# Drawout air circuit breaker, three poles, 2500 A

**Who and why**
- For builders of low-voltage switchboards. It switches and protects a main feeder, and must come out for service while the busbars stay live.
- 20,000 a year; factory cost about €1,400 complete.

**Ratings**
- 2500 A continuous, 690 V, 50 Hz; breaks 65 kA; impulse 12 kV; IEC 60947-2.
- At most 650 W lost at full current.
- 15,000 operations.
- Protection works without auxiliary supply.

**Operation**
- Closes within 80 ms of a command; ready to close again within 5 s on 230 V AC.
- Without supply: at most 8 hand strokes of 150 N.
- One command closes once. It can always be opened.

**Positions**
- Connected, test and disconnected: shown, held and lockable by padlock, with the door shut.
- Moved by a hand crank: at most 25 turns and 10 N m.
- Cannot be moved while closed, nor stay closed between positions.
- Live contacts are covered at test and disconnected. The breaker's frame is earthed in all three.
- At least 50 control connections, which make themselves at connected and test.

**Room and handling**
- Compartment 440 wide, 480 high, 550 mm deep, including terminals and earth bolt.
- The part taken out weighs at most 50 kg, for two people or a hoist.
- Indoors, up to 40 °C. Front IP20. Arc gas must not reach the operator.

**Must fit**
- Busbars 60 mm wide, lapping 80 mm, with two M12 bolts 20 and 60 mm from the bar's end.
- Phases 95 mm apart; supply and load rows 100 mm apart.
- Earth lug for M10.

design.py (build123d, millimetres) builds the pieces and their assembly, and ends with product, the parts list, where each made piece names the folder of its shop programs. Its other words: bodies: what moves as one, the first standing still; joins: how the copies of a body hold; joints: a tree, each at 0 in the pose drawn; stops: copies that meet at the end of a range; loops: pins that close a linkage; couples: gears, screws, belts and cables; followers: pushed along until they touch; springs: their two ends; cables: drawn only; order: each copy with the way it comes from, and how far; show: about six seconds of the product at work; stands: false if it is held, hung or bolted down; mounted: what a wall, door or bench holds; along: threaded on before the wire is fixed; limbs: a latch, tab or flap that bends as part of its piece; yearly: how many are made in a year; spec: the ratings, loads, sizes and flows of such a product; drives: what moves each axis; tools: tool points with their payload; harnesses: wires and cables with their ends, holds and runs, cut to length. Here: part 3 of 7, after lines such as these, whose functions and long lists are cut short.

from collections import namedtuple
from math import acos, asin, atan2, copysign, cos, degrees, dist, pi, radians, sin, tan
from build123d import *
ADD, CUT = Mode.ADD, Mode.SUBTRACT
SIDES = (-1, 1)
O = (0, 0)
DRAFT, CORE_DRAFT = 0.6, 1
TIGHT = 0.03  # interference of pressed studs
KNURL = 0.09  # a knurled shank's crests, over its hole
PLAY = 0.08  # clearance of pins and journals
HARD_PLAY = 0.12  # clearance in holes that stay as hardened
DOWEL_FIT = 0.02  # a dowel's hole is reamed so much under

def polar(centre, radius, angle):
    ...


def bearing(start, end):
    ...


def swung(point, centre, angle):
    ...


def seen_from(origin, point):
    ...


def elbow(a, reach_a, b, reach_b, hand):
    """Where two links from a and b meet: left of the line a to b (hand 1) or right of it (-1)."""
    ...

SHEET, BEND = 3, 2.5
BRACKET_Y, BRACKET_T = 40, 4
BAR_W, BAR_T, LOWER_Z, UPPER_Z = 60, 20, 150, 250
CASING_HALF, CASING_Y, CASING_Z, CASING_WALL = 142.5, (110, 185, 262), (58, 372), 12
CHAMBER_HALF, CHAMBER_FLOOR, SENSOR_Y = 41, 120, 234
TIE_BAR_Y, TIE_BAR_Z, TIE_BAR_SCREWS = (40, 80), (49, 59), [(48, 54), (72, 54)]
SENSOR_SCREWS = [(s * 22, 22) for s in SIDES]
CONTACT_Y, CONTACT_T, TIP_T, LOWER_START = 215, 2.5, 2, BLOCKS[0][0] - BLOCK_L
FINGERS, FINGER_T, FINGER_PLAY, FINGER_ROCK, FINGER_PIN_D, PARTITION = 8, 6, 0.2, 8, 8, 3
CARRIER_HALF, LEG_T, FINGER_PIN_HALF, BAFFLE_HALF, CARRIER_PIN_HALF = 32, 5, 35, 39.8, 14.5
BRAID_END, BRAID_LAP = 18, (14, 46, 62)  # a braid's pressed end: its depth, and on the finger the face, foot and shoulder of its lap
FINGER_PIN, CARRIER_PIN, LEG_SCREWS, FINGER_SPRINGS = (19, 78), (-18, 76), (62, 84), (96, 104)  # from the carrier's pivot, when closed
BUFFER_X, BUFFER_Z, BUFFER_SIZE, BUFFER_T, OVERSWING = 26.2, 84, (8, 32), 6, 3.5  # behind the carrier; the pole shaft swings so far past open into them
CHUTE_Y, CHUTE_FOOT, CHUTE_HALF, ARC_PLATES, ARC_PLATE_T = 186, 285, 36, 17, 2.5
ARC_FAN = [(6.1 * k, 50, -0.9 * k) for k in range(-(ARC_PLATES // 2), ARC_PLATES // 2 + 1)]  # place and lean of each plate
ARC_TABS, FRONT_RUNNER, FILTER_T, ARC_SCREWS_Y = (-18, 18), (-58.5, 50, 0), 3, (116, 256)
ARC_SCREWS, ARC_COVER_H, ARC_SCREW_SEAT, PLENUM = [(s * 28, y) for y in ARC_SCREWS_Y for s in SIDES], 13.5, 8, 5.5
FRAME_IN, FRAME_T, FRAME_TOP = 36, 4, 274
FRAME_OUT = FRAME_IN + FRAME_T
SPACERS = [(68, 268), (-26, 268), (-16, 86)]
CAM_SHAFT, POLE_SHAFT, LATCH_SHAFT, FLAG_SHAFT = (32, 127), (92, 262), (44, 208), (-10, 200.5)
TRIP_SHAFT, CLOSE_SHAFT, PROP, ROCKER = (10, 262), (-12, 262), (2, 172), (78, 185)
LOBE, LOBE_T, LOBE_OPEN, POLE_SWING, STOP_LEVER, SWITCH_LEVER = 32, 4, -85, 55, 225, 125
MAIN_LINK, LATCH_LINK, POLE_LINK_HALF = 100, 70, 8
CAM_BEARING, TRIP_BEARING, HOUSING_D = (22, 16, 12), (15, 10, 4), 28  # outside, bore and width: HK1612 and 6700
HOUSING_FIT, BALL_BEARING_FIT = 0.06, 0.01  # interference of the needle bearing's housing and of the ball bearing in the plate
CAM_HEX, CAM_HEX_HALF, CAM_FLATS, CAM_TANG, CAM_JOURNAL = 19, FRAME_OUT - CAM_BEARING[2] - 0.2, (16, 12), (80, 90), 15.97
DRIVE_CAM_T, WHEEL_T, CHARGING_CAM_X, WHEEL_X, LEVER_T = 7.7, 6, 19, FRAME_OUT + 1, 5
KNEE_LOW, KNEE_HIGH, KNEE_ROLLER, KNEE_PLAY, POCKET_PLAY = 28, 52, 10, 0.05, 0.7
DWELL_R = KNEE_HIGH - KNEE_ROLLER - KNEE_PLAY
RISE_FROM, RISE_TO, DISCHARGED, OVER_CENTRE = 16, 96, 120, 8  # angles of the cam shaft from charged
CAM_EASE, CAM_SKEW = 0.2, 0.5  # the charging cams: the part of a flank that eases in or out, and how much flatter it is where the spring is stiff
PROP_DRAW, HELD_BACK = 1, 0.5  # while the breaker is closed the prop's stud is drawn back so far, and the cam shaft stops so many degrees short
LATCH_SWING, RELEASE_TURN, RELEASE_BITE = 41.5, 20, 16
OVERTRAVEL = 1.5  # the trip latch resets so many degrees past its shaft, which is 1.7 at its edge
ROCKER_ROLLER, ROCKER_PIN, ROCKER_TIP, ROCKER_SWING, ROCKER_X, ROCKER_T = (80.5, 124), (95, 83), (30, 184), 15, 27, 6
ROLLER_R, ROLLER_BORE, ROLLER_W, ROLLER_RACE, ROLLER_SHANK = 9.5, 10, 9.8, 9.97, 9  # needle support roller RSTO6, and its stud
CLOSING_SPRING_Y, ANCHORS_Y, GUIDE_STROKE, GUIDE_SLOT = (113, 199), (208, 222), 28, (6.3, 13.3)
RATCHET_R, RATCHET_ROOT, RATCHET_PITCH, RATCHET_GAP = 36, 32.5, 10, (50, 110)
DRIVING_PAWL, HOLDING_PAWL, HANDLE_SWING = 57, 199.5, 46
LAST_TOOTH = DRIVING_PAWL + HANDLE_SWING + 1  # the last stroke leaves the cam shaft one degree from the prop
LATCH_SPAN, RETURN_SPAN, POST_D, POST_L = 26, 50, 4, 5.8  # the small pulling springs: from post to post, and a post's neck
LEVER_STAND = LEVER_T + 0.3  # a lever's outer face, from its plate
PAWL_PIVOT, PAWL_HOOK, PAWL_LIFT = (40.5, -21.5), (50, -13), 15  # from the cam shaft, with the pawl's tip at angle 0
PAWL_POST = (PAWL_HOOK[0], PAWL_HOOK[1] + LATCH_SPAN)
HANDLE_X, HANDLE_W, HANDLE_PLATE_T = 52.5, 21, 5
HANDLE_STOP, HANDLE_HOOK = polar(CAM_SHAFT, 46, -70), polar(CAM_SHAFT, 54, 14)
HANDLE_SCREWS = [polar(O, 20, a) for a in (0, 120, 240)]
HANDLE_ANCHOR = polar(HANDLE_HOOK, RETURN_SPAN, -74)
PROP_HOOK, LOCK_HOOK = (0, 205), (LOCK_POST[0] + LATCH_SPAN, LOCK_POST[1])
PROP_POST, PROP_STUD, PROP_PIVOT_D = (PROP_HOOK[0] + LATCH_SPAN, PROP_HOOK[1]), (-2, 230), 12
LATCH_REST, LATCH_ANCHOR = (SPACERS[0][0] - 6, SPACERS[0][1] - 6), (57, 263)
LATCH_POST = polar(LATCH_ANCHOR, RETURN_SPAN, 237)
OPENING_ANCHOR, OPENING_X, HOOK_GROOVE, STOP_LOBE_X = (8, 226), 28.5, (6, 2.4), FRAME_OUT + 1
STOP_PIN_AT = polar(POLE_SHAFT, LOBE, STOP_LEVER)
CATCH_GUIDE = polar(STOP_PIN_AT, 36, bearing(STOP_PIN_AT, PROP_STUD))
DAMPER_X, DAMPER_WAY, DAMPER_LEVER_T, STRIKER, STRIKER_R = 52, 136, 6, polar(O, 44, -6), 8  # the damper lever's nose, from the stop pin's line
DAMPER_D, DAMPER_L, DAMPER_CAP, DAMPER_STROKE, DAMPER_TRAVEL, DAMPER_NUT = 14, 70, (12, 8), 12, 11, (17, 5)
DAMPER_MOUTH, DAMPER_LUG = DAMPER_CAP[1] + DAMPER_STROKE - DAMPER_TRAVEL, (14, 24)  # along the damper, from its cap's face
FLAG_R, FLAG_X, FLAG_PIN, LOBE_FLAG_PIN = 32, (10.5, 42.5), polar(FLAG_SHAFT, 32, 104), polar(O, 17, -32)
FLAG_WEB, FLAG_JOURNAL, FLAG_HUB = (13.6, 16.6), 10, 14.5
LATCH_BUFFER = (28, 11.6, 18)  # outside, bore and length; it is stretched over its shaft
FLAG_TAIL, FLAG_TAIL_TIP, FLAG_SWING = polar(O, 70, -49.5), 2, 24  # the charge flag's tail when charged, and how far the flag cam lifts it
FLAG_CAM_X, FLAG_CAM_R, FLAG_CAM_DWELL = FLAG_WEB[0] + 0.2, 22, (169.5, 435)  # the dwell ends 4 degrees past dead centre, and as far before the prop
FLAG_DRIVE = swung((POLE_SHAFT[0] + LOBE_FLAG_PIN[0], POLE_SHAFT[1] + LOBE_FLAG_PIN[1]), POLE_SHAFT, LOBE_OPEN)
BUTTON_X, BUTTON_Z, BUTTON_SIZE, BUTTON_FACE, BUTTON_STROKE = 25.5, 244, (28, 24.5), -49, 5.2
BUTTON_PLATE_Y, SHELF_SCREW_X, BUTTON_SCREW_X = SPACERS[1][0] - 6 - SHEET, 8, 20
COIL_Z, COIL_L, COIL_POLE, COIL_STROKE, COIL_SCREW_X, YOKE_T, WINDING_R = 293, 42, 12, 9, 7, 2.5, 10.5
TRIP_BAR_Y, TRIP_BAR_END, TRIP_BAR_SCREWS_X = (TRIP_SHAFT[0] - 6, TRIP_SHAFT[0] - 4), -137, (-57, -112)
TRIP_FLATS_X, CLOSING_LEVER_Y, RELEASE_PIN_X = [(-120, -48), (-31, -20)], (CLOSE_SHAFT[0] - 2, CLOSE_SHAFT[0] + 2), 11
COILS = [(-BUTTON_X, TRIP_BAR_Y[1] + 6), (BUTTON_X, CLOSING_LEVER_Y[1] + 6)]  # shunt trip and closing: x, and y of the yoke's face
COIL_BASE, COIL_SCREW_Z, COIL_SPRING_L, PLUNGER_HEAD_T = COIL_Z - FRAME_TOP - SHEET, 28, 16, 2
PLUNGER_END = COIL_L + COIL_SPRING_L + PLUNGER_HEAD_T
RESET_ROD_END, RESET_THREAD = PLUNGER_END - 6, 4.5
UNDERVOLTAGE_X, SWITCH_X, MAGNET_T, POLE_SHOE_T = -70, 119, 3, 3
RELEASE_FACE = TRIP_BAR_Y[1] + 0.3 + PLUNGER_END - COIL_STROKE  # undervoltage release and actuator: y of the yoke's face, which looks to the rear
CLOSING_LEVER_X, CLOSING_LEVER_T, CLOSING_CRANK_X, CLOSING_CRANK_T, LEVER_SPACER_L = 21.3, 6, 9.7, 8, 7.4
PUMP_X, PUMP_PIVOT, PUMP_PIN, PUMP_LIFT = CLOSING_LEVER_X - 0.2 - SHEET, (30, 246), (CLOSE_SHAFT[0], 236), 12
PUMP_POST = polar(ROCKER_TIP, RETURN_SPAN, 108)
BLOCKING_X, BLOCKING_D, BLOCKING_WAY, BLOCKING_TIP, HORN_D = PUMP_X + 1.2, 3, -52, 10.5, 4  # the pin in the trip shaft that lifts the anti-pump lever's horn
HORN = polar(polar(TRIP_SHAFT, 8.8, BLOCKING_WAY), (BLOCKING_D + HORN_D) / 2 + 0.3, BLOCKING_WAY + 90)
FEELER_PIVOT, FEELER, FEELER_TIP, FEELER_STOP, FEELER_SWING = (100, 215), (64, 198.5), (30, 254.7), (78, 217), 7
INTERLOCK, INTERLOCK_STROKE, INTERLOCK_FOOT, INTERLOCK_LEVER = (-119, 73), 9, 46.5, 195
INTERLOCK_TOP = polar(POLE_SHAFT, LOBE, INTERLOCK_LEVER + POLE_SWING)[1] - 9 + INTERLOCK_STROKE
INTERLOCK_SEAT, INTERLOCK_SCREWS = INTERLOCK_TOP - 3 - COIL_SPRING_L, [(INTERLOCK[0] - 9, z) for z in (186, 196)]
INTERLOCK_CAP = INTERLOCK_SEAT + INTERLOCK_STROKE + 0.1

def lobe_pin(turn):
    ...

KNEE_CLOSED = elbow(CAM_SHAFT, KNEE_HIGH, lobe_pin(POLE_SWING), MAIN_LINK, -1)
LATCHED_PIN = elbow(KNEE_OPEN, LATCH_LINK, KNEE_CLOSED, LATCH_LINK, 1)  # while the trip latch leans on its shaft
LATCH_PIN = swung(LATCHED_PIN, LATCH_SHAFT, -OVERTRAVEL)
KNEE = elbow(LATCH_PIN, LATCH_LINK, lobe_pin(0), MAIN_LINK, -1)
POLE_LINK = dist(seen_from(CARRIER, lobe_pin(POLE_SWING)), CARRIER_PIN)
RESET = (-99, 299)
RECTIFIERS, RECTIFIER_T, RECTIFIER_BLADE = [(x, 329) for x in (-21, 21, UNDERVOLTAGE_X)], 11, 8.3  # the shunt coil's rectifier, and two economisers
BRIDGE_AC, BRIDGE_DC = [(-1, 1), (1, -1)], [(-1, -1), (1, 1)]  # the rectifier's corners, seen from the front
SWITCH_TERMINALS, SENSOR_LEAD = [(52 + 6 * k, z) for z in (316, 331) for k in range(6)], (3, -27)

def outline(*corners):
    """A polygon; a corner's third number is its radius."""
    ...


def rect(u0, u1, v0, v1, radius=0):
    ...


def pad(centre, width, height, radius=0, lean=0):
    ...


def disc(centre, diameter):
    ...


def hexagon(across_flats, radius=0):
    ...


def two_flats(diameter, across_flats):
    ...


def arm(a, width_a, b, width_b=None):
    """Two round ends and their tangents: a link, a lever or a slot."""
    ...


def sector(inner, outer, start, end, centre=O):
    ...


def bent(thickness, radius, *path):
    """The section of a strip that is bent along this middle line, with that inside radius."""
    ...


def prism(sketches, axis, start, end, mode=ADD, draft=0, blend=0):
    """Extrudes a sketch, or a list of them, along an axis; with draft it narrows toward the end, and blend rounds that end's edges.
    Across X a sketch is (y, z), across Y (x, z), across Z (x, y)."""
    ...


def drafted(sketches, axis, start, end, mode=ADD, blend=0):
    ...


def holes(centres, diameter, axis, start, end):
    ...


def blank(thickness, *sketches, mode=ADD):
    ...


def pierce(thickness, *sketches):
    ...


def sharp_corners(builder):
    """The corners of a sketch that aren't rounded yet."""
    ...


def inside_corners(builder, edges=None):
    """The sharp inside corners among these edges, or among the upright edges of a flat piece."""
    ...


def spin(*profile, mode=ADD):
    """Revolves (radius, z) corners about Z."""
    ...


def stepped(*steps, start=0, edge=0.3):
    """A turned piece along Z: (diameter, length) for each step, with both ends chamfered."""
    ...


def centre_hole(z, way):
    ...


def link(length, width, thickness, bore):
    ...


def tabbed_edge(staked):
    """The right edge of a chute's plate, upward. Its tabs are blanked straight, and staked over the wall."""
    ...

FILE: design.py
def make_carrier_leg():
    with BuildPart() as part:
        drafted(arm(O, 23, (0, LEG_SCREWS[1] + 4)), "Z", 0, LEG_T)
        drafted(disc(O, 11.8), "Z", LEG_T, CHAMBER_HALF - CARRIER_HALF - 0.3)
        drafted([disc((0, z), 5.4) for z in LEG_SCREWS], "Z", LEG_T, 0, CUT)
    return part.part


def make_opening_buffer():
    """Slowed by the opening damper, the carriers come to rest on six of these."""
    with BuildPart() as part:
        drafted(pad(O, *BUFFER_SIZE, 1), "Z", BUFFER_T, 0)
    return part.part


def make_pole_link():
    with BuildPart() as part:
        for s in SIDES:
            drafted(arm(O, 18, (POLE_LINK, 0)), "Z", 0, s * POLE_LINK_HALF)
            drafted(arm((14, 0), 8, (POLE_LINK - 14, 0)), "Z", s * POLE_LINK_HALF, s * 3, CUT)
        holes([O, (POLE_LINK, 0)], 8, "Z", -POLE_LINK_HALF, POLE_LINK_HALF)
    return part.part


BRAID_Y, BRAID_FOOT, BRAID_SPREAD, STRANDS = (LOWER_START - BRAID_END, LOWER_START), LOWER_Z + BAR_T / 2, 5, 4


def make_braid_foot():
    """A bought shunt is four copper braids in a row, pressed solid at both ends so that electrodes can squeeze them. This end laps on the lower conductor's front face."""
    with BuildPart() as part:
        blank(FINGER_T, rect(*BRAID_Y, BRAID_FOOT - BAR_T, BRAID_FOOT))
    return part.part


def make_braid_head():
    """The shunt's other pressed end, which laps on a finger's tail. The origin is the carrier's pivot."""
    lap, foot, shoulder = BRAID_LAP
    with BuildPart() as part:
        blank(FINGER_T, rect(lap, lap + BRAID_END, foot, shoulder))
    return part.part


def make_current_sensor():
    """Bought. Its CT window is 1 over the 60 x 20 bar."""
    with BuildPart() as part:
        blank(CASING_Y[2] - SENSOR_Y, pad(O, 80, 58, 6))
        pierce(30, pad(O, BAR_W + 1, BAR_T + 1), *[disc(p, 4.5) for p in SENSOR_SCREWS])
        holes(SENSOR_SCREWS, 8.5, "Z", 22, 30)
        blank(CASING_Y[2] - SENSOR_Y + 2 * SENSOR_LEAD[0], rect(-6, 6, SENSOR_LEAD[1], SENSOR_LEAD[1] + 7, 1))  # its four leads leave downward
    return part.part


def make_arc_plate(staked=True):
    half = [(1.5, -2, 1.2), (4, -16, 3), (27, -32, 2), (CHUTE_HALF, -32, 1.5), *tabbed_edge(staked), (CHUTE_HALF, 32, 1.5)]
    with BuildPart() as part:
        prism(outline(*half, *[(-c[0], *c[1:]) for c in half[::-1]]), "Z", -ARC_PLATE_T / 2, ARC_PLATE_T / 2)
    return part.part


def make_front_runner(staked=True):
    """The chute's first plate; its tongue takes the arc from the open fingers."""
    half = [(22, -34), (22, -32, 1.5), (CHUTE_HALF, -32, 1.5), *tabbed_edge(staked), (CHUTE_HALF, 27, 1.5)]
    with BuildPart() as part:
        prism(outline(*half, *[(-c[0], *c[1:]) for c in half[::-1]]), "Z", -ARC_PLATE_T / 2, ARC_PLATE_T / 2)
        prism(bent(ARC_PLATE_T, BEND, (-34, 0), (-44, 0), polar((-44, 0), 32, -115)), "X", -22, 22)
    return part.part


def make_chute_wall():
    with BuildPart() as part:
        blank(SHEET, rect(-63.8, 63.8, 0, CASING_Z[1] - FILTER_T - CHUTE_FOOT, 2))
        pierce(SHEET, *[pad(polar((y, z), tab, 90 + lean), ARC_PLATE_T + 0.1, 10.1, lean=lean) for y, z, lean in (FRONT_RUNNER, *ARC_FAN) for tab in ARC_TABS])
    return part.part


def make_arc_filter():
    """Lies on the chute's walls under the arc cover; its holes, each over a gap between plates and 2500 mm2 in all, cool the gas."""
    with BuildPart() as part:
        blank(FILTER_T, pad(O, 80.2, 127.6, 2))
        drafted([disc((s * (7 + 6.5 * column), 6.6 * (row + 0.5)), 4.5) for s in SIDES for column in range(5) for row in range(-8, 8)], "Z", FILTER_T, 0, CUT)
    return part.part


def make_arc_cover():
    """Its rim and middle rib hold the filter down. Two plenums gather the gas from all of the filter's holes, and lead it to slots that lie wholly under the arc shield."""
    with BuildPart() as part:
        drafted(rect(-46.5, 46.5, CASING_Y[0], CASING_Y[2], 3), "Z", 0, ARC_COVER_H)
        drafted([rect(s * 4, s * CHUTE_HALF, CHUTE_Y - 56, CHUTE_Y + 60, 2) for s in SIDES], "Z", 0, PLENUM, CUT)
        drafted([arm((s * 8, y), 6, (s * 32, y)) for s in SIDES for y in [CHUTE_Y - 20 + 9.5 * k for k in range(9)]], "Z", ARC_COVER_H, PLENUM, CUT)
        drafted([arm((x, y), 11, (x, y + copysign(10, y - CHUTE_Y))) for x, y in ARC_SCREWS], "Z", ARC_COVER_H, ARC_SCREW_SEAT, CUT)
        drafted([disc(screw, 5.6) for screw in ARC_SCREWS], "Z", ARC_SCREW_SEAT, 0, CUT)
    return part.part


# ================================================================ mechanism: but for handle, buttons and flags
def at_ratchet(point, pawl):
    """A point of the pawl's layout, from the cam shaft, for the pawl whose tip is at that angle."""
    return swung(point, O, pawl)


def by_ratchet(point, pawl):
    return polar(CAM_SHAFT, dist(O, point), bearing(O, point) + pawl)


def make_mechanism_plate():
    """One pattern serves both sides."""
    back, spring_z = CASING_Y[0], ROCKER_PIN[1]
    with BuildPart() as part:
        blank(FRAME_T, outline((-26, 77, 4), (16, 77, 2), (16, TIE_BAR_Z[1], 4), (78, TIE_BAR_Z[1], 2), (82, 62, 2), (234, 62, 4), (234, 106, 4),
                               (back, 106, 2), (back, 286, 3), (78, 286, 3), (78, FRAME_TOP), (-32, FRAME_TOP), (-32, 234), (-26, 228)))
        pierce(FRAME_T, arm(POLE_SHAFT, 20.2, (back + 10, POLE_SHAFT[1])))
        ends = (STOP_LEVER - OVERSWING, STOP_LEVER + POLE_SWING - 0.35)  # the slot's end stops the pole shaft when closed, the buffers when open
        pierce(FRAME_T, sector(LOBE - 4.2, LOBE + 4.2, *ends, POLE_SHAFT), *[disc(polar(POLE_SHAFT, LOBE, a), 8.4) for a in ends])
        for centres, diameter in (([CAM_SHAFT], HOUSING_D), ([TRIP_SHAFT], TRIP_BEARING[0] - BALL_BEARING_FIT), ([CLOSE_SHAFT, ROCKER, HANDLE_STOP], 10), ([(y, spring_z) for y in ANCHORS_Y], 10 - DOWEL_FIT),
                                  ([PROP], PROP_PIVOT_D), ([LATCH_SHAFT, FLAG_SHAFT, OPENING_ANCHOR], 8), (SPACERS, 6.4), ([LATCH_ANCHOR, by_ratchet(PAWL_PIVOT, HOLDING_PAWL)], 5),
                                  ([PROP_POST, by_ratchet(PAWL_POST, HOLDING_PAWL), HANDLE_ANCHOR, CATCH_GUIDE], 3)):
            holes(centres, diameter, "Z", 0, FRAME_T)
    return part.part


def make_bearing_housing():
    """Pressed into a mechanism plate from inside. Z = 0 is the plate's outer face."""
    outside, _, width = CAM_BEARING
    with BuildPart() as part:
        stepped((HOUSING_D + HOUSING_FIT, FRAME_T), (HOUSING_D + 3, width - FRAME_T))
        pierce(width, disc(O, outside - TIGHT))
    return part.part


def make_handle_stop():
    """Welded into the right plate; its thick shoulder reaches out to the handle plate."""
    with BuildPart() as part:
        stepped((9.9, FRAME_T), (14, HANDLE_X - HANDLE_PLATE_T - FRAME_OUT - 0.5), (8, HANDLE_PLATE_T + 1))
    return part.part


def make_mechanism_foot():
    with BuildPart() as part:
        blank(16, pad(O, 15, 20))
        pierce(16, disc(O, 6))
    return part.part


def make_spacer():
    with BuildPart() as part:
        prism(pad(O, 12, 12), "X", -FRAME_IN, FRAME_IN)
        for s in SIDES:
            holes([O], 6, "X", s * FRAME_IN, s * (FRAME_IN - 10))
            holes([(s * SHELF_SCREW_X, 0)], 4, "Z", -6, 6)
            holes([(s * BUTTON_SCREW_X, 0)], 4, "Y", -6, 6)
    return part.part


CAM_SHAFT_FLATS = [*[(CAM_FLATS[1], s * WHEEL_X, s * (WHEEL_X + WHEEL_T + 1)) for s in SIDES], (6, *CAM_TANG)]


def cam_shaft_rounds(journal=CAM_JOURNAL):
    pin, seat, clip = 12 - PLAY, WHEEL_X + WHEEL_T + 0.2, HANDLE_X + HANDLE_W + 0.2
    stepped((pin, 2), (9, 1.15), (journal, seat - CAM_HEX_HALF), (22, 2 * CAM_HEX_HALF), (journal, seat - CAM_HEX_HALF), (pin, clip - seat), (9, 1.15), (pin, CAM_TANG[1] - clip - 1.15),
            start=-seat - 3.15)
    centre_hole(CAM_TANG[1], -1)


def make_cam_spacer():
    return ring(25, 22, CHARGING_CAM_X - DRIVE_CAM_T / 2)


def make_cam_collar():
    return ring(25, 22, CAM_HEX_HALF - CHARGING_CAM_X - WHEEL_T)


def make_cam_shaft():
    """Hexagon for the cams, hardened races for the needles, flats for stop wheel and ratchet, a journal for the handle and a tang for the motor."""
    with BuildPart() as part:
        cam_shaft_rounds()
        prism(hexagon(CAM_HEX, 0.6), "Z", -CAM_TANG[1], CAM_TANG[1], Mode.INTERSECT)
        for across, start, end in CAM_SHAFT_FLATS:
            prism([rect(-9, 9, s * across / 2, s * 9) for s in SIDES], "Z", start, end, CUT)
    return part.part


def cam_face(roller_at, angle, radius):
    """The point of a cam that touches its roller at this angle of the shaft."""
    before, here, after = (seen_from(CAM_SHAFT, swung(roller_at(a), CAM_SHAFT, -a)) for a in (angle - 0.1, angle, angle + 0.1))
    return polar(here, radius, bearing(before, after) - 90)


def knee_at(angle):
    """The pole shaft turns evenly with the drive cam, and eases into the dwell over 20 degrees."""
    eased = angle - RISE_FROM - max(angle - RISE_TO + 10, 0) ** 2 / 40
    return elbow(LATCHED_PIN, LATCH_LINK, lobe_pin(POLE_SWING * eased / (RISE_TO - RISE_FROM)), MAIN_LINK, -1)


def rocker_roller_at(angle):
    """The rocker falls from dead centre to discharged and rises again, each with an even torque on the cam shaft."""
    def fall(a):
        a, span = (a + OVER_CENTRE) % 360, DISCHARGED + OVER_CENTRE
        part = a / span if a < span else (360 - a) / (360 - span)
        eased = (part - CAM_EASE / 2 + (max(CAM_EASE - part, 0) ** 2 - max(part - 1 + CAM_EASE, 0) ** 2) / (2 * CAM_EASE)) / (1 - CAM_EASE)
        return eased - CAM_SKEW * eased * (1 - eased)

    return swung(ROCKER_ROLLER, ROCKER, -ROCKER_SWING * (fall(angle) - fall(0)) / (1 - fall(0)))


def make_drive_cam():
    """A pocket in which the toggle resets with room to spare, the closing rise, and a dwell that holds the breaker shut while it recharges."""
    knee, pocket = seen_from(CAM_SHAFT, KNEE), KNEE_ROLLER + POCKET_PLAY
    rise = [cam_face(knee_at, a, KNEE_ROLLER + KNEE_PLAY) for a in range(RISE_FROM, RISE_TO + 11, 5)]
    nose = polar(O, DWELL_R, bearing(CAM_SHAFT, KNEE_CLOSED) - 3)
    with BuildPart() as part:
        with BuildSketch():
            with BuildLine():
                hollow = CenterArc(knee, pocket, 100, 105)
                Line(nose, hollow @ 0)
                Line(hollow @ 1, rise[0])
                Spline(*rise)
                ThreePointArc(rise[-1], (-DWELL_R, 0), nose)
            make_face()
        extrude(amount=DRIVE_CAM_T)
        pierce(DRIVE_CAM_T, hexagon(CAM_HEX + HARD_PLAY, 0.6))
    return part.part


def make_charging_cam():
    with BuildPart() as part:
        with BuildSketch():
            with BuildLine():
                Spline(*[cam_face(rocker_roller_at, a, ROLLER_R + 0.02) for a in range(0, 360, 8)], periodic=True)
            make_face()
        extrude(amount=WHEEL_T)
        pierce(WHEEL_T, hexagon(CAM_HEX + HARD_PLAY, 0.6))
    return part.part


def make_ratchet():
    """The driving pawl idles in the toothless stretch once the spring is charged."""
    corners = []
    for angle in range(0, 360, RATCHET_PITCH):
        angle = LAST_TOOTH if angle == RATCHET_GAP[1] else angle
        corners.append((*polar(O, RATCHET_ROOT, angle), 0.5))
        if not RATCHET_GAP[0] <= angle < LAST_TOOTH:
            corners += [polar(O, RATCHET_R, angle), polar(O, RATCHET_R, angle + 1)]
    with BuildPart() as part:
        blank(WHEEL_T, outline(*corners))
        pierce(WHEEL_T, two_flats(*[size + HARD_PLAY for size in CAM_FLATS]))
    return part.part


def make_pawl():
    corners = [(32.5, 0, 0.5), (41, -0.5, 1.5), (43.5, -8, 1.5), (55, -8, 4), (55, -17, 4), (44, -28, 4), (35, -28, 5), (36, -14), (37.3, -6.5)]
    with BuildPart() as part:
        blank(LEVER_T, outline(*[seen_from(PAWL_PIVOT, c) for c in corners]))
        pierce(LEVER_T, disc(O, 6), disc(seen_from(PAWL_PIVOT, PAWL_HOOK), 3))
    return part.part


def make_pawl_stud():
    with BuildPart() as part:
        stepped((5 + TIGHT, FRAME_T), (6 - HARD_PLAY, 5.6), (10, 1.2), start=-FRAME_T)
    return part.part


def spring_post(neck):
    with BuildPart() as part:
        stepped((3 + KNURL, SHEET), (POST_D, neck), (5.5, 1), start=-SHEET)
    return part.part


def make_spring_post():
    return spring_post(POST_L)


def make_tall_spring_post():
    return spring_post(POST_L + LEVER_STAND)


def make_lifter_post():
    """Reaches from the rocker in under the anti-pump lever's foot, and to its spring."""
    return spring_post(ROCKER_X - PUMP_X + 4.2)


def make_long_spring_post():
    """Reaches from the frame in to the trip latch's reset spring."""
    with BuildPart() as part:
        stepped((5 + TIGHT, FRAME_T), (7, FRAME_IN - 10.5), (POST_D, 5), (4.8, 1), start=-FRAME_T)
    return part.part

def make_small_stud():
    with BuildPart() as part:
        stepped((3 + TIGHT, 4), (4.5, 3.4), (8, 1.2), start=-4)
    return part.part


STOP_WHEEL_R, PROP_NOSE = 25.3, (0, 31.1)  # the nose, of radius 5, from the cam shaft


def make_stop_wheel():
    """Its one tooth leans on the prop's nose, and lifts it as soon as the prop is free."""
    touch = polar(PROP_NOSE, 5.03, -42)
    with BuildPart() as part:
        blank(WHEEL_T, disc(O, 2 * STOP_WHEEL_R), outline(polar(touch, 6, 228), (*polar(touch, 3.2, 48), 1.5), (12, 27.5, 3), (19, 16)))
        pierce(WHEEL_T, two_flats(*[size + HARD_PLAY for size in CAM_FLATS]))
    return part.part


def latch_edge(pivot, shaft):
    """Radius and angle of the edge with which a latch leans on its half-round shaft."""
    span = dist(pivot, shaft)
    return span - 0.3, bearing(pivot, shaft) - degrees(asin(5.03 / span))


def make_closing_prop():
    reach, edge = latch_edge(PROP, CLOSE_SHAFT)
    nose, hook = seen_from(PROP, (CAM_SHAFT[0] + PROP_NOSE[0], CAM_SHAFT[1] + PROP_NOSE[1])), seen_from(PROP, PROP_HOOK)
    with BuildPart() as part:
        blank(LEVER_T, arm(O, 24, nose, 10), disc(seen_from(PROP, PROP_STUD), 13),
              outline((-8, 0), polar(O, reach - 8, edge), polar(O, reach, edge), polar(O, reach, edge - 4), (hook[0] + 5, hook[1] + 5), (hook[0] + 5, hook[1] - 5), (8, 0)))
        fillet(inside_corners(part), 1.5)
        pierce(LEVER_T, disc(O, PROP_PIVOT_D), disc(hook, 3), disc(seen_from(PROP, PROP_STUD), 5))
    return part.part


def make_prop_pivot():
    """Its head is welded to the inside of the left plate. Each charge ends on the prop with 0.4 J and 3.4 kN, which bends it with 60 MPa."""
    journal = PROP_PIVOT_D - HARD_PLAY
    with BuildPart() as part:
        stepped((18, 4), (journal, FRAME_T + LEVER_STAND + 0.2), (9, 1.15), (journal, 2), start=-4)
    return part.part


def make_trip_latch():
    """Holds the toggle's support. It rests on a spacer, well clear of its shaft, and swings as far as the buffer on the flag shaft."""
    reach, latched = latch_edge(LATCH_SHAFT, TRIP_SHAFT)
    pin, rest, edge = seen_from(LATCH_SHAFT, LATCH_PIN), bearing(LATCH_SHAFT, LATCH_REST), latched - OVERTRAVEL
    lead = bearing(LATCH_SHAFT, FLAG_SHAFT) % 360 - degrees(asin(LATCH_BUFFER[0] / 2 / dist(LATCH_SHAFT, FLAG_SHAFT))) - LATCH_SWING
    with BuildPart() as part:
        blank(8, arm(O, 24, pin, 13.5), sector(8, reach, rest, edge), sector(8, reach - 6, edge - 5, lead), arm(O, 20, seen_from(LATCH_SHAFT, LATCH_POST), 10))
        pierce(8, rect(LATCH_REST[0] - LATCH_SHAFT[0], 40, 40, 70), disc(polar(O, 42, 101), 22), disc(O, 10), disc(pin, 8), disc(seen_from(LATCH_SHAFT, LATCH_POST), 3))
        fillet(inside_corners(part), 1)
    return part.part


def make_latch_shaft():
    with BuildPart() as part:
        stepped((8 - PLAY, 4.2), (12, 31.8), (10 + TIGHT, 8), (9.5, 31.8), (8 - PLAY, 4.2), start=-FRAME_OUT)
    return part.part


def release_shaft(away, notch, start, pins, flats=()):
    """A shaft that is cut to half round where its latch passes; a cross pin stops it and takes its spring, and two clips locate it."""
    with BuildPart() as part:
        stepped((10 - PLAY, FRAME_IN - 1.2 - start), (8, 1.05), (10 - PLAY, FRAME_T + 0.3), (8, 1.05), (10 - PLAY, 2), start=start)
        prism(pad(polar(O, 5, away), 10, 14, lean=away), "Z", *notch, CUT)
        holes([(0, x) for x in pins], 4 - DOWEL_FIT, "Y", -5, 5)
        for flat in flats:
            prism(rect(-6, TRIP_BAR_Y[1] - TRIP_SHAFT[0], -5, 5), "Z", *flat, CUT)
    return part.part


TRIP_NOTCH = (bearing(TRIP_SHAFT, LATCH_SHAFT) - RELEASE_BITE, (-5, 5))
CLOSING_NOTCH = (bearing(CLOSE_SHAFT, PROP) - RELEASE_BITE, (-FRAME_OUT - 6, -FRAME_OUT))


def make_trip_shaft():
    with BuildPart() as part:
        add(release_shaft(*TRIP_NOTCH, TRIP_FLATS_X[0][0], [RELEASE_PIN_X], TRIP_FLATS_X))
        holes([(0, x) for x in TRIP_BAR_SCREWS_X], 3, "X", -5, 5)
        with Locations(Plane((0, 0, BLOCKING_X), z_dir=(*polar(O, 1, BLOCKING_WAY), 0))):
            Hole((BLOCKING_D - DOWEL_FIT) / 2)
    return part.part


def make_closing_shaft():
    return release_shaft(*CLOSING_NOTCH, -FRAME_OUT - 6, [-RELEASE_PIN_X, CLOSING_CRANK_X])


def make_trip_bar():
    """Screwed to the trip shaft. The button pushes its leg; shunt coil, undervoltage release and actuator its head; the position feeler lifts its folded tail."""
    (front, back), z, leg, web = TRIP_BAR_Y, TRIP_SHAFT[1], (-BUTTON_X - 3.5, -BUTTON_X + 3.5), (-65, TRIP_FLATS_X[0][1] - 1)
    thickness, under, top = back - front, COIL_Z - 11, COIL_Z + 3
    with BuildPart() as part:
        tail, face = TRIP_BAR_END + thickness / 2, front + thickness / 2
        prism(bent(thickness, thickness, (web[0] - 5, face), (tail, face), (tail, FEELER_TIP[0] + 10)), "Z", z - 5, z + 5)
        prism(outline((web[0] - 5, z - 5), (web[1], z - 5, 1), (web[1], under, 2), (leg[0], under, 2), (leg[0], BUTTON_Z - 4, 2), (leg[1], BUTTON_Z - 4, 2), (leg[1], top, 1),
                      (RESET[0] - 7, top, 2), (RESET[0] - 7, under + 5, 2), (web[0], under, 3), (web[0], z + 5, 2), (web[0] - 5, z + 5)), "Y", front, back)
        holes([(x, z) for x in TRIP_BAR_SCREWS_X], 3.2, "Y", front, back)
    return part.part


def make_position_feeler():
    """Its lower pin rides over the cradle's ramp, and its upper pin then holds the trip bar: between positions the toggle finds no support."""
    foot, tip, stop = (seen_from(FEELER_PIVOT, p) for p in (FEELER, FEELER_TIP, FEELER_STOP))
    with BuildPart() as part:
        blank(LEVER_T, arm(O, 14, foot, 12), arm(O, 14, stop, 20), arm(stop, 20, foot, 12), arm(stop, 20, tip, 10))
        pierce(LEVER_T, disc(O, 6), disc(foot, 5 - DOWEL_FIT), disc(tip, 4 - DOWEL_FIT), arm(swung(stop, O, 0.4), 6.2, swung(stop, O, FEELER_SWING - 0.4)))
    return part.part


def make_closing_lever():
    """Loose on the closing shaft. The button pushes its lower arm and the closing coil its upper; the third carries the anti-pump lever."""
    (front, back), eye = (y - CLOSE_SHAFT[0] for y in CLOSING_LEVER_Y), seen_from(CLOSE_SHAFT, PUMP_PIVOT)
    with BuildPart() as part:
        blank(CLOSING_LEVER_T, disc(O, 15), disc(eye, 10),
              outline((back, 34, 1), (-4.2, 34, 1), (-4.2, 21, 6), (-2.8, 15, 6), (-2.8, 0), (front, 0), (front, -22, 2), (20, -22), (eye[0], eye[1] - 4), (eye[0], eye[1] + 4),
                      (26, -13.5, 6), (13, -13.5, 6), (5, -2), (3.4, 0), (3.4, 17, 6), (back, 23, 6)))
        pierce(CLOSING_LEVER_T, disc(O, 10), disc(eye, 3))
    return part.part


def make_closing_crank():
    """Pinned to the closing shaft; the anti-pump lever hooks over its pin."""
    pin = seen_from(CLOSE_SHAFT, PUMP_PIN)
    with BuildPart() as part:
        blank(CLOSING_CRANK_T, arm(O, 15.5, pin, 10))
        pierce(CLOSING_CRANK_T, disc(O, 10), disc(pin, 4 - DOWEL_FIT))
        holes([(0, CLOSING_CRANK_T / 2)], 4 - DOWEL_FIT, "Y", 0, 8)
    return part.part


def make_lever_spacer():
    return ring(14, 10.2, LEVER_SPACER_L)


def make_anti_pump_lever():
    """Its hook draws the closing crank. The discharging rocker kicks its foot and lifts the hook, which then lies on the crank's pin
    until the command is taken away: one command closes once. While the trip shaft is held, its blocking pin lifts the hook by the horn:
    a command then only slides the hook over the crank's pin, and the spring stays charged."""
    reach, way = dist(PUMP_PIVOT, PUMP_PIN), bearing(PUMP_PIN, PUMP_PIVOT)
    hook = [(11.5, 2.02, 2), (-2.05, 2.02), (-2.05, -1.5), (-12, -1.5, 1), (-12, 6.5, 3), (12, 6.5, 6)]
    throat = [(12.5, 237, 3), (18.5, 243, 6), (30, 249)]
    leg = [(33, 243), (20, 229, 6), (15.5, 196, 10), (19.5, 186, 1.5), (-2, 175.3, 1.5), (9.5, 194, 12), (8.5, 229, 6)]
    with BuildPart() as part:
        blank(SHEET, disc(O, 11), arm(O, 8, seen_from(PUMP_PIVOT, HORN), HORN_D),
              outline(*[(*swung((c[0] - reach, c[1]), O, way), *c[2:]) for c in hook], *[seen_from(PUMP_PIVOT, c) for c in throat + leg]))
        pierce(SHEET, disc(O, 4.6), disc(seen_from(PUMP_PIVOT, PUMP_POST), 3))
    return part.part


def make_main_link():
    return link(MAIN_LINK, 18, 4, 8)


def make_latch_link():
    return link(LATCH_LINK, 17, 4, 8)


def roller(diameter, bore, width):
    with BuildPart() as part:
        stepped((diameter, width))
        pierce(width, disc(O, bore))
    return part.part


def make_knee_roller():
    return roller(2 * KNEE_ROLLER, 8, 8)


def make_rocker_roller():
    """Bought; its needles run on the roller stud."""
    return roller(2 * ROLLER_R, ROLLER_BORE, ROLLER_W)


def clip_pin(half):
    """A pin of 8 with a groove for an E-clip so far to each side of its middle."""
    with BuildPart() as part:
        stepped((8 - PLAY, 1.5), (6, 0.75), (8 - PLAY, 2 * half), (6, 0.75), (8 - PLAY, 1.5), start=-half - 2.25)
    return part.part


LATCH_PIN_HALF, LINK_PIN_HALF, CENTRE_PIN_HALF = 8.3, 12.5, 16.7


def make_latch_pin():
    return clip_pin(LATCH_PIN_HALF)


def make_link_pin():
    return clip_pin(LINK_PIN_HALF)


def make_carrier_pin():
    return clip_pin(CARRIER_PIN_HALF)


def make_centre_pin():
    return clip_pin(CENTRE_PIN_HALF)


def make_stop_pin():
    """Pressed through its lobe from outside. It runs in the frame's slot, and the opening spring hooks into its groove."""
    reach = STOP_LOBE_X - OPENING_X - HOOK_GROOVE[1] / 2
    with BuildPart() as part:
        stepped((13, 1.5), (10, 3.8), (8 + TIGHT, LOBE_T + reach), HOOK_GROOVE, (8 + TIGHT, 2), start=-5.3)
    return part.part


def make_anchor_pin():
    with BuildPart() as part:
        stepped((8 + TIGHT, FRAME_T), (10, FRAME_IN - OPENING_X - HOOK_GROOVE[1] / 2), HOOK_GROOVE, (10, 2))
    return part.part


def make_closing_interlock():
    """Drawn back by the pole shaft, its window holds the prop's edge 1.5 off the closing shaft: while the breaker is closed
    the spring cannot discharge, and the shaft turns and returns freely, so that no command is stored."""
    closed = swung(STOP_PIN_AT, POLE_SHAFT, POLE_SWING)
    near, (far, drop) = dist(STOP_PIN_AT, PROP_STUD), swung(seen_from(closed, PROP_STUD), O, -bearing(closed, CATCH_GUIDE))
    stud = (6 - HARD_PLAY) / 2
    with BuildPart() as part:
        blank(SHEET, disc(O, 18), outline((0, -8.5), (far + 9, -8.5, 4), (far + 9, drop + 8.5, 4), (near - 10, drop + 8.5, 4), (near - 18, 7.5, 4), (0, 7.5)))
        pierce(SHEET, disc(O, 10.2), arm((dist(STOP_PIN_AT, CATCH_GUIDE) - 2.5, 0), POST_D + 0.3, (dist(closed, CATCH_GUIDE) + 0.5, 0)),
               rect(near - stud - 3.5, far + stud - PROP_DRAW, -5, drop + 4.5, 1))
    return part.part


def make_pole_shaft():
    end = CASING_HALF + SHEET
    with BuildPart() as part:
        stepped((16 - PLAY, 4.7), (20, 2 * end - 9.4), (16 - PLAY, 4.7), start=-end)
    return part.part


def make_lobe():
    with BuildPart() as part:
        blank(LOBE_T, arm(O, 32, (LOBE, 0), 18), arm(O, 28, LOBE_FLAG_PIN, 10))
        pierce(LOBE_T, disc(O, 20.1), disc((LOBE, 0), 8), disc(LOBE_FLAG_PIN, 3))
    return part.part


def make_damper_lever():
    """Welded to the pole shaft. Its nose meets the damper 15 degrees before open; the stop pin goes in through its eye."""
    with BuildPart() as part:
        blank(DAMPER_LEVER_T, arm(O, 32, (LOBE, 0), 22), arm((LOBE, 0), 22, STRIKER, 2 * STRIKER_R))
        pierce(DAMPER_LEVER_T, disc(O, 20.1), disc((LOBE, 0), 14))
    return part.part


def make_damper_lug():
    """Welded to the right plate. The origin is in the damper's axis."""
    thickness = DAMPER_LUG[1] - DAMPER_LUG[0]
    with BuildPart() as part:
        blank(thickness, rect(FRAME_OUT - DAMPER_X, 13, -12.5, 12.5))
        pierce(thickness, disc(O, DAMPER_D))
    return part.part


def make_opening_damper():
    """Bought. Its oil takes the opening poles' 9.5 J with 900 N, so that they come to rest on their buffers and don't swing back."""
    with BuildPart() as part:
        stepped((DAMPER_D, DAMPER_L), start=DAMPER_MOUTH, edge=0.8)
        holes([O], 4.9, "Z", DAMPER_MOUTH, DAMPER_MOUTH + 26)
        prism([rect(-7, 7, s * 6, s * 8) for s in SIDES], "Z", DAMPER_MOUTH + DAMPER_L - 6, DAMPER_MOUTH + DAMPER_L, CUT)
    return part.part


def make_damper_rod():
    with BuildPart() as part:
        stepped(DAMPER_CAP, (4.8, 26), edge=0.5)
    return part.part


def make_damper_nut():
    with BuildPart() as part:
        chamfered_hexagon(*DAMPER_NUT)
        pierce(DAMPER_NUT[1], disc(O, DAMPER_D))
    return part.part


def make_interlock_rod():
    """Closing pushes it down into a notch on the cradle: a closed breaker can't be racked. Between positions it backs up the position feeler,
    and stops the pole shaft at 29 degrees, with the arcing tips 6 apart."""
    clip = INTERLOCK_SEAT - BRACKET_T - 0.75
    with BuildPart() as part:
        stepped((6, clip - INTERLOCK_FOOT), (4, 0.75), (6, INTERLOCK_CAP - clip - 0.75), (5 + TIGHT, 6), start=INTERLOCK_FOOT, edge=0.6)
    return part.part


def make_interlock_cap():
    with BuildPart() as part:
        stepped((9, INTERLOCK_TOP - INTERLOCK_CAP - 3), (18, 3), start=INTERLOCK_CAP)
        holes([O], 5, "Z", INTERLOCK_CAP, INTERLOCK_CAP + 7)
    return part.part


def make_interlock_bracket():
    t, (x, y), face = BRACKET_T, INTERLOCK, CASING_Y[0]
    with BuildPart() as part:
        prism(bent(t, t, (y - 9, INTERLOCK_SEAT - t / 2), (face - t / 2, INTERLOCK_SEAT - t / 2), (face - t / 2, 180)), "X", x - 16, x + 7.5)
        holes([INTERLOCK], 6.2, "Z", INTERLOCK_SEAT - t, INTERLOCK_SEAT)
        holes(INTERLOCK_SCREWS, 4.5, "Y", face - t, face)
    return part.part


def make_rocker():
    wheel, pin, tip = (seen_from(ROCKER, p) for p in (ROCKER_ROLLER, ROCKER_PIN, ROCKER_TIP))
    with BuildPart() as part:
        blank(ROCKER_T, arm(O, 22, wheel, 28), arm(wheel, 28, pin, 22), arm(O, 11, tip, 10))
        pierce(ROCKER_T, disc(O, 10), disc(wheel, ROLLER_SHANK), disc(pin, 10), disc(tip, 3))
    return part.part


def make_rocker_pin():
    with BuildPart() as part:
        stepped((10 + TIGHT, ROCKER_T), (12, 2 * ROCKER_X), (10 + TIGHT, ROCKER_T), start=-ROCKER_X - ROCKER_T)
    return part.part


def make_rocker_stud():
    with BuildPart() as part:
        stepped((10 + TIGHT, FRAME_T), (16, FRAME_IN - ROCKER_X - ROCKER_T - 0.2), (10 - PLAY, ROCKER_T + 0.2))
    return part.part


def make_roller_stud(stock=0):
    with BuildPart() as part:
        stepped((ROLLER_SHANK + TIGHT + 2 * stock, ROCKER_T), (ROLLER_RACE + 2 * stock, ROLLER_W + 0.4), (15, 1.4), start=-ROCKER_T)
    return part.part


def make_spring_guide():
    """Runs through the closing spring from an eye on the rocker's pin. Its slot is wide enough to rock on one of the anchor's pins. X is the product's y."""
    eye, neck, end = (ROCKER_PIN[0], 0), CLOSING_SPRING_Y[0] - 4, ANCHORS_Y[1] + GUIDE_STROKE
    with BuildPart() as part:
        blank(6, arm(eye, 26, (neck, 0)), rect(neck - 8, neck, -19, 19, 1), rect(neck - 8, end + 11.5, -13, 13, 3))
        pierce(6, disc(eye, 12.1), arm((ANCHORS_Y[0] - 2.5, 0), 10.6, (end, 0)))
    return part.part


def make_spring_seat():
    with BuildPart() as part:
        blank(4, disc(O, 43))
        pierce(4, pad(O, 6.3, 26.3))
    return part.part


def make_spring_anchor():
    """The closing spring's abutment between the mechanism plates; the guide runs in its slot."""
    z = ROCKER_PIN[1]
    with BuildPart() as part:
        prism(rect(CLOSING_SPRING_Y[1], 234, z - 20, z + 20), "X", 0.1 - FRAME_IN, FRAME_IN - 0.1)
        prism(rect(-GUIDE_SLOT[0] / 2, GUIDE_SLOT[0] / 2, z - GUIDE_SLOT[1], z + 20), "Y", CLOSING_SPRING_Y[1], 234, CUT)
        holes([(y, z) for y in ANCHORS_Y], 10.1, "X", -FRAME_IN, FRAME_IN)
    return part.part


def make_handle_plate():
    """Carries the driving pawl, whose post swings in a hole; two lugs meet the stop pin."""
    stop, half = bearing(CAM_SHAFT, HANDLE_STOP), degrees(asin(4 / dist(CAM_SHAFT, HANDLE_STOP)))
    stud, post = at_ratchet(PAWL_PIVOT, DRIVING_PAWL), at_ratchet(PAWL_HOOK, DRIVING_PAWL)
    with BuildPart() as part:
        blank(HANDLE_PLATE_T, disc(O, 60), sector(20, 62, bearing(CAM_SHAFT, HANDLE_HOOK) - 6, 78), sector(20, 50, stop + half, stop + half + 16),
              sector(20, 50, stop - half - HANDLE_SWING - 16, stop - half - HANDLE_SWING))
        pierce(HANDLE_PLATE_T, disc(O, 12), disc(stud, 5), disc(at_ratchet(PAWL_POST, DRIVING_PAWL), 3), disc(seen_from(CAM_SHAFT, HANDLE_HOOK), 3),
               disc(swung(post, stud, -PAWL_LIFT / 2), 10), *[disc(p, 5) for p in HANDLE_SCREWS])
    return part.part


def make_handle():
    """Flush with the cover at the top, it sweeps back to its hub; cored and ribbed from the hidden side."""
    def shape(*corners):
        return outline(*[seen_from(CAM_SHAFT, c) for c in corners])

    wall, rib = 3.2, 1.8
    with BuildSketch() as pockets:
        add([disc(O, 73.6), shape((35, 156.5), (-32.2, 230.8, 53), (-32.2, 298.8, 2), (-38, 297.2, 2), (-41.8, 290, 2), (-41.8, 222.9, 67), (-2.8, 155.8, 43), (-4.3, 128))])
        add([disc(O, 19), *[disc(p, 13) for p in HANDLE_SCREWS], *[pad(p, 38, rib, lean=bearing(O, p)) for p in HANDLE_SCREWS],
             *[pad((-45, z), 90, rib) for z in (59, 80, 104, 138)], pad(polar(O, 38.2, 120), 50, rib, lean=30)], mode=CUT)
        fillet(sharp_corners(pockets), 1)
    with BuildPart() as part:
        drafted([disc(O, 80), shape((-7.5, 128), (-6, 155, 40), (-45, 222, 70), (-45, 291, 4), (-40, 300, 2), (-29, 303, 2), (-29, 232, 50), (38, 158))], "Z", 0, HANDLE_W)
        drafted(list(pockets.faces()), "Z", 0, HANDLE_W - wall, CUT, blend=0.6)
        drafted([disc(O, 12.6), *[disc(p, 5.7) for p in HANDLE_SCREWS]], "Z", 0, HANDLE_W, CUT)
        drafted([disc(p, 9.2) for p in HANDLE_SCREWS], "Z", HANDLE_W, HANDLE_W - 6, CUT)
    return part.part


def flag_drum(side, start, end, lever):
    """A flag's face, hub, web and lever. Z is the product's x."""
    x0, x1, root, rim = (side * x for x in (*FLAG_X, *FLAG_WEB))
    bore = FLAG_JOURNAL / 2 + 0.1
    for face_end, hub_end in ((x0, x0), (x1, side * (FRAME_IN - 0.3))):
        drafted(sector(FLAG_R - 2.2, FLAG_R, start, end), "Z", root, face_end)
        drafted(disc(O, FLAG_HUB), "Z", root, hub_end)
    drafted(sector(bore + 1, FLAG_R - 1, start + 2, end - 2), "Z", root, root + side * 1.3)
    drafted(lever, "Z", root, rim)
    spin((0, x0), (bore + 0.16, x0), (bore, root), (bore + 0.24, side * FRAME_IN), (0, side * FRAME_IN), mode=CUT)


def make_state_flag():
    pin = seen_from(FLAG_SHAFT, FLAG_PIN)
    with BuildPart() as part:
        flag_drum(-1, 163, 225, arm(O, 12, pin, 9))
        holes([pin], 3, "Z", -FRAME_IN, 0)
    return part.part


def make_charge_flag():
    """Its face outweighs its tail, which so rides on the flag cam. Once the tail is free, the face falls against the mechanism plate's edge and shows charged."""
    with BuildPart() as part:
        flag_drum(1, 166, 238, arm(O, 9, FLAG_TAIL, FLAG_TAIL_TIP))
    return part.part


def make_flag_cam():
    """Spaces the right charging cam. Its dwell holds the charge flag at discharged until the cam shaft has passed dead centre and runs on to the prop. Z is the product's x."""
    root, ends = FLAG_CAM_X, (DRIVE_CAM_T / 2, CHARGING_CAM_X)
    with BuildPart() as part:
        for hub_end in ends:
            drafted(disc(O, 25.5), "Z", root, hub_end)
        drafted(sector(12, FLAG_CAM_R, *FLAG_CAM_DWELL), "Z", root, root + 3)
        drafted(hexagon(CAM_HEX + 0.4, 0.6), "Z", *ends, CUT)
    return part.part


def make_flag_shaft():
    """Also the trip latch's stop: a trip-free discharge throws the latch on its buffer with 6 J and 3.6 kN, which bends the shaft with 510 MPa."""
    spigot, journal = (8 + TIGHT, FRAME_T), (FLAG_JOURNAL, FRAME_IN - FLAG_X[0] + 0.2)
    with BuildPart() as part:
        stepped(spigot, journal, (12, 2 * FLAG_X[0] - 0.4), journal, spigot, start=-FRAME_OUT)
    return part.part


def make_latch_buffer():
    return ring(*LATCH_BUFFER)


def make_flag_link():
    return link(dist(FLAG_PIN, FLAG_DRIVE), 9, SHEET, 4.6)


def make_button_plate():
    with BuildPart() as part:
        blank(SHEET, rect(-FRAME_OUT, FRAME_OUT, 234, FRAME_TOP, 2))
        pierce(SHEET, *[disc((s * BUTTON_X, BUTTON_Z), 5.2) for s in SIDES], *[disc((s * BUTTON_SCREW_X, SPACERS[1][1]), 4.5) for s in SIDES])
    return part.part


BUTTON_SKIRT = BUTTON_PLATE_Y - BUTTON_STROKE - BUTTON_FACE


def button_stem(tip):
    """Reaches to this y, where it meets its lever; a clip in its groove lies behind the button plate."""
    clip = BUTTON_PLATE_Y + SHEET - BUTTON_FACE
    with BuildPart() as part:
        stepped((4, BUTTON_SKIRT - 2.5), (5, clip - BUTTON_SKIRT), (4, 0.75), (5, tip - BUTTON_FACE - clip - 0.75), start=2.5)
    return part.part


def make_open_stem():
    return button_stem(TRIP_BAR_Y[0])


def make_close_stem():
    return button_stem(CLOSING_LEVER_Y[0])


def push_button(stem):
    """A hollow cap with a dished face, moulded over its stem. Z = 0 is the face."""
    with BuildPart() as part:
        drafted(pad(O, *BUTTON_SIZE, 1), "Z", BUTTON_SKIRT, 0)
        drafted(pad(O, BUTTON_SIZE[0] - 4, BUTTON_SIZE[1] - 4, 1.5), "Z", BUTTON_SKIRT, 3, CUT, blend=1)
        drafted(disc(O, 7.4), "Z", 3, BUTTON_SKIRT)
        add(stem, mode=CUT)
        with Locations((0, 0, -49.2)):
            Sphere(50, mode=CUT)
    return part.part


def make_open_button():
    return push_button(make_open_stem())


def make_close_button():
    return push_button(make_close_stem())


RELEASE_PINS = [(RELEASE_PIN_X, TRIP_SHAFT[0]), (-RELEASE_PIN_X, CLOSE_SHAFT[0])]
SHELF_POSTS = [(x, y + LATCH_SPAN) for x, y in RELEASE_PINS]
YOKE_SCREWS = [(x + s * COIL_SCREW_X, y + COIL_SCREW_Z) for x, y in COILS for s in SIDES]
SHELF_SCREWS = [(s * SHELF_SCREW_X, y) for y, _ in SPACERS[:2] for s in SIDES]


def make_coil_shelf():
    """Trip bar and closing lever come up through its windows; its slots stop the release shafts' pins."""
    with BuildPart() as part:
        blank(SHEET, rect(-FRAME_OUT, FRAME_OUT, -32, 75, 2))
        pierce(SHEET, *[rect(x - 4.5, x + 4.5, y - 17, y - 4, 1) for x, y in COILS], *[arm((x, y - 5.5), 4.4, (x, y - 0.18)) for x, y in RELEASE_PINS])
        for centres, diameter in ((SHELF_POSTS, 3), (YOKE_SCREWS, 3.4), (SHELF_SCREWS, 4.5)):
            holes(centres, diameter, "Z", 0, SHEET)
    return part.part


def make_coil_yoke():
    """The coil's pieces lie along Z, from the yoke's front face."""
    t = YOKE_T
    base = t / 2 - COIL_BASE
    with BuildPart() as part:
        prism(bent(t, 2, (12, t / 2), (base, t / 2), (base, COIL_L - t / 2), (12, COIL_L - t / 2)), "X", -12, 12)
        holes([O], 10, "Z", 0, COIL_L)
        holes([(s * COIL_SCREW_X, COIL_SCREW_Z) for s in SIDES], 3, "Y", base - t, base + t)
    return part.part


def make_coil_bobbin():
    with BuildPart() as part:
        stepped((22, 1.5), (12.4, COIL_L - 8.2), (22, 1.5), start=2.6)
        for end in (2.6, COIL_L - 2.6):
            prism(disc(O, 10.4), "Z", end, COIL_L / 2, CUT, DRAFT)
    return part.part


def make_coil_winding():
    with BuildPart() as part:
        spin((6.2, 4.1), (WINDING_R, 4.1), (WINDING_R, COIL_L - 4.1), (6.2, COIL_L - 4.1))
    return part.part


def make_coil_pole():
    return roller(10 + TIGHT, 4.2, COIL_POLE)


def make_coil_plunger(head=14):
    start = COIL_POLE + COIL_STROKE
    with BuildPart() as part:
        stepped((9.8, COIL_L + COIL_SPRING_L - start), (head, PLUNGER_HEAD_T), start=start)
        holes([O], 3, "Z", 0, start + 7.5)
    return part.part


def make_coil_rod():
    """Of brass, so that it doesn't bridge the magnet's gap."""
    with BuildPart() as part:
        stepped((4, 5.1), (3.2, 0.65), (4, COIL_POLE + COIL_STROKE), (3 + TIGHT, 6), start=-5.75)
    return part.part


def make_release_bracket():
    """The undervoltage release hangs from one, the trip actuator from the other. The origin is on the casing, in the coil's axis."""
    t, half, screws_y = BRACKET_T, 2 * COIL_SCREW_X, RELEASE_FACE - COIL_SCREW_Z - CASING_Y[0]
    with BuildPart() as part:
        prism(bent(t, t, (screws_y - 8, COIL_BASE + t / 2), (-t / 2, COIL_BASE + t / 2), (-t / 2, -8)), "X", -half, half)
        holes([(s * COIL_SCREW_X, 0) for s in SIDES], 4.5, "Y", -t, 0)
        holes([(s * COIL_SCREW_X, screws_y) for s in SIDES], 3.4, "Z", COIL_BASE, COIL_BASE + t)
    return part.part


def make_actuator_pole():
    return roller(10 + TIGHT, 4.2, COIL_POLE - MAGNET_T - POLE_SHOE_T)


def make_holding_magnet():
    """Bought. It holds the plunger with 26 N against the spring's 18 N, until the trip board's pulse weakens its field."""
    return ring(9.9, 5, MAGNET_T)


def make_pole_shoe():
    """Takes the plunger's blow off the magnet."""
    return roller(9.8, 4.2, POLE_SHOE_T)


def make_actuator_plunger():
    """Its wide head strikes the trip bar, and holds it until the reset button is pressed."""
    with BuildPart() as part:
        add(make_coil_plunger(head=21))
        holes([O], 3, "Z", RESET_ROD_END - 2, PLUNGER_END)
    return part.part


def make_reset_rod():
    """Screwed into the actuator's plunger, M3."""
    with BuildPart() as part:
        stepped((3, RESET_THREAD), (2.2, 1.5), (4, 52), start=RESET_ROD_END)
    return part.part


def make_rectifier():
    """Bought. Plus is the turned blade at the cut corner, and minus lies opposite; the other diagonal takes the alternating supply"""
    with BuildPart() as part:
        blank(RECTIFIER_T, pad(O, 28.5, 28.5, 3))
        blank(2 * RECTIFIER_T, *[pad((s * RECTIFIER_BLADE, t * RECTIFIER_BLADE), 6.3, 0.8, lean=90 * ((s, t) == BRIDGE_DC[0])) for s, t in BRIDGE_AC + BRIDGE_DC])
        pierce(RECTIFIER_T, disc(O, 5), pad(tuple(15 * s for s in BRIDGE_DC[0]), 7, 7, lean=45))
    return part.part
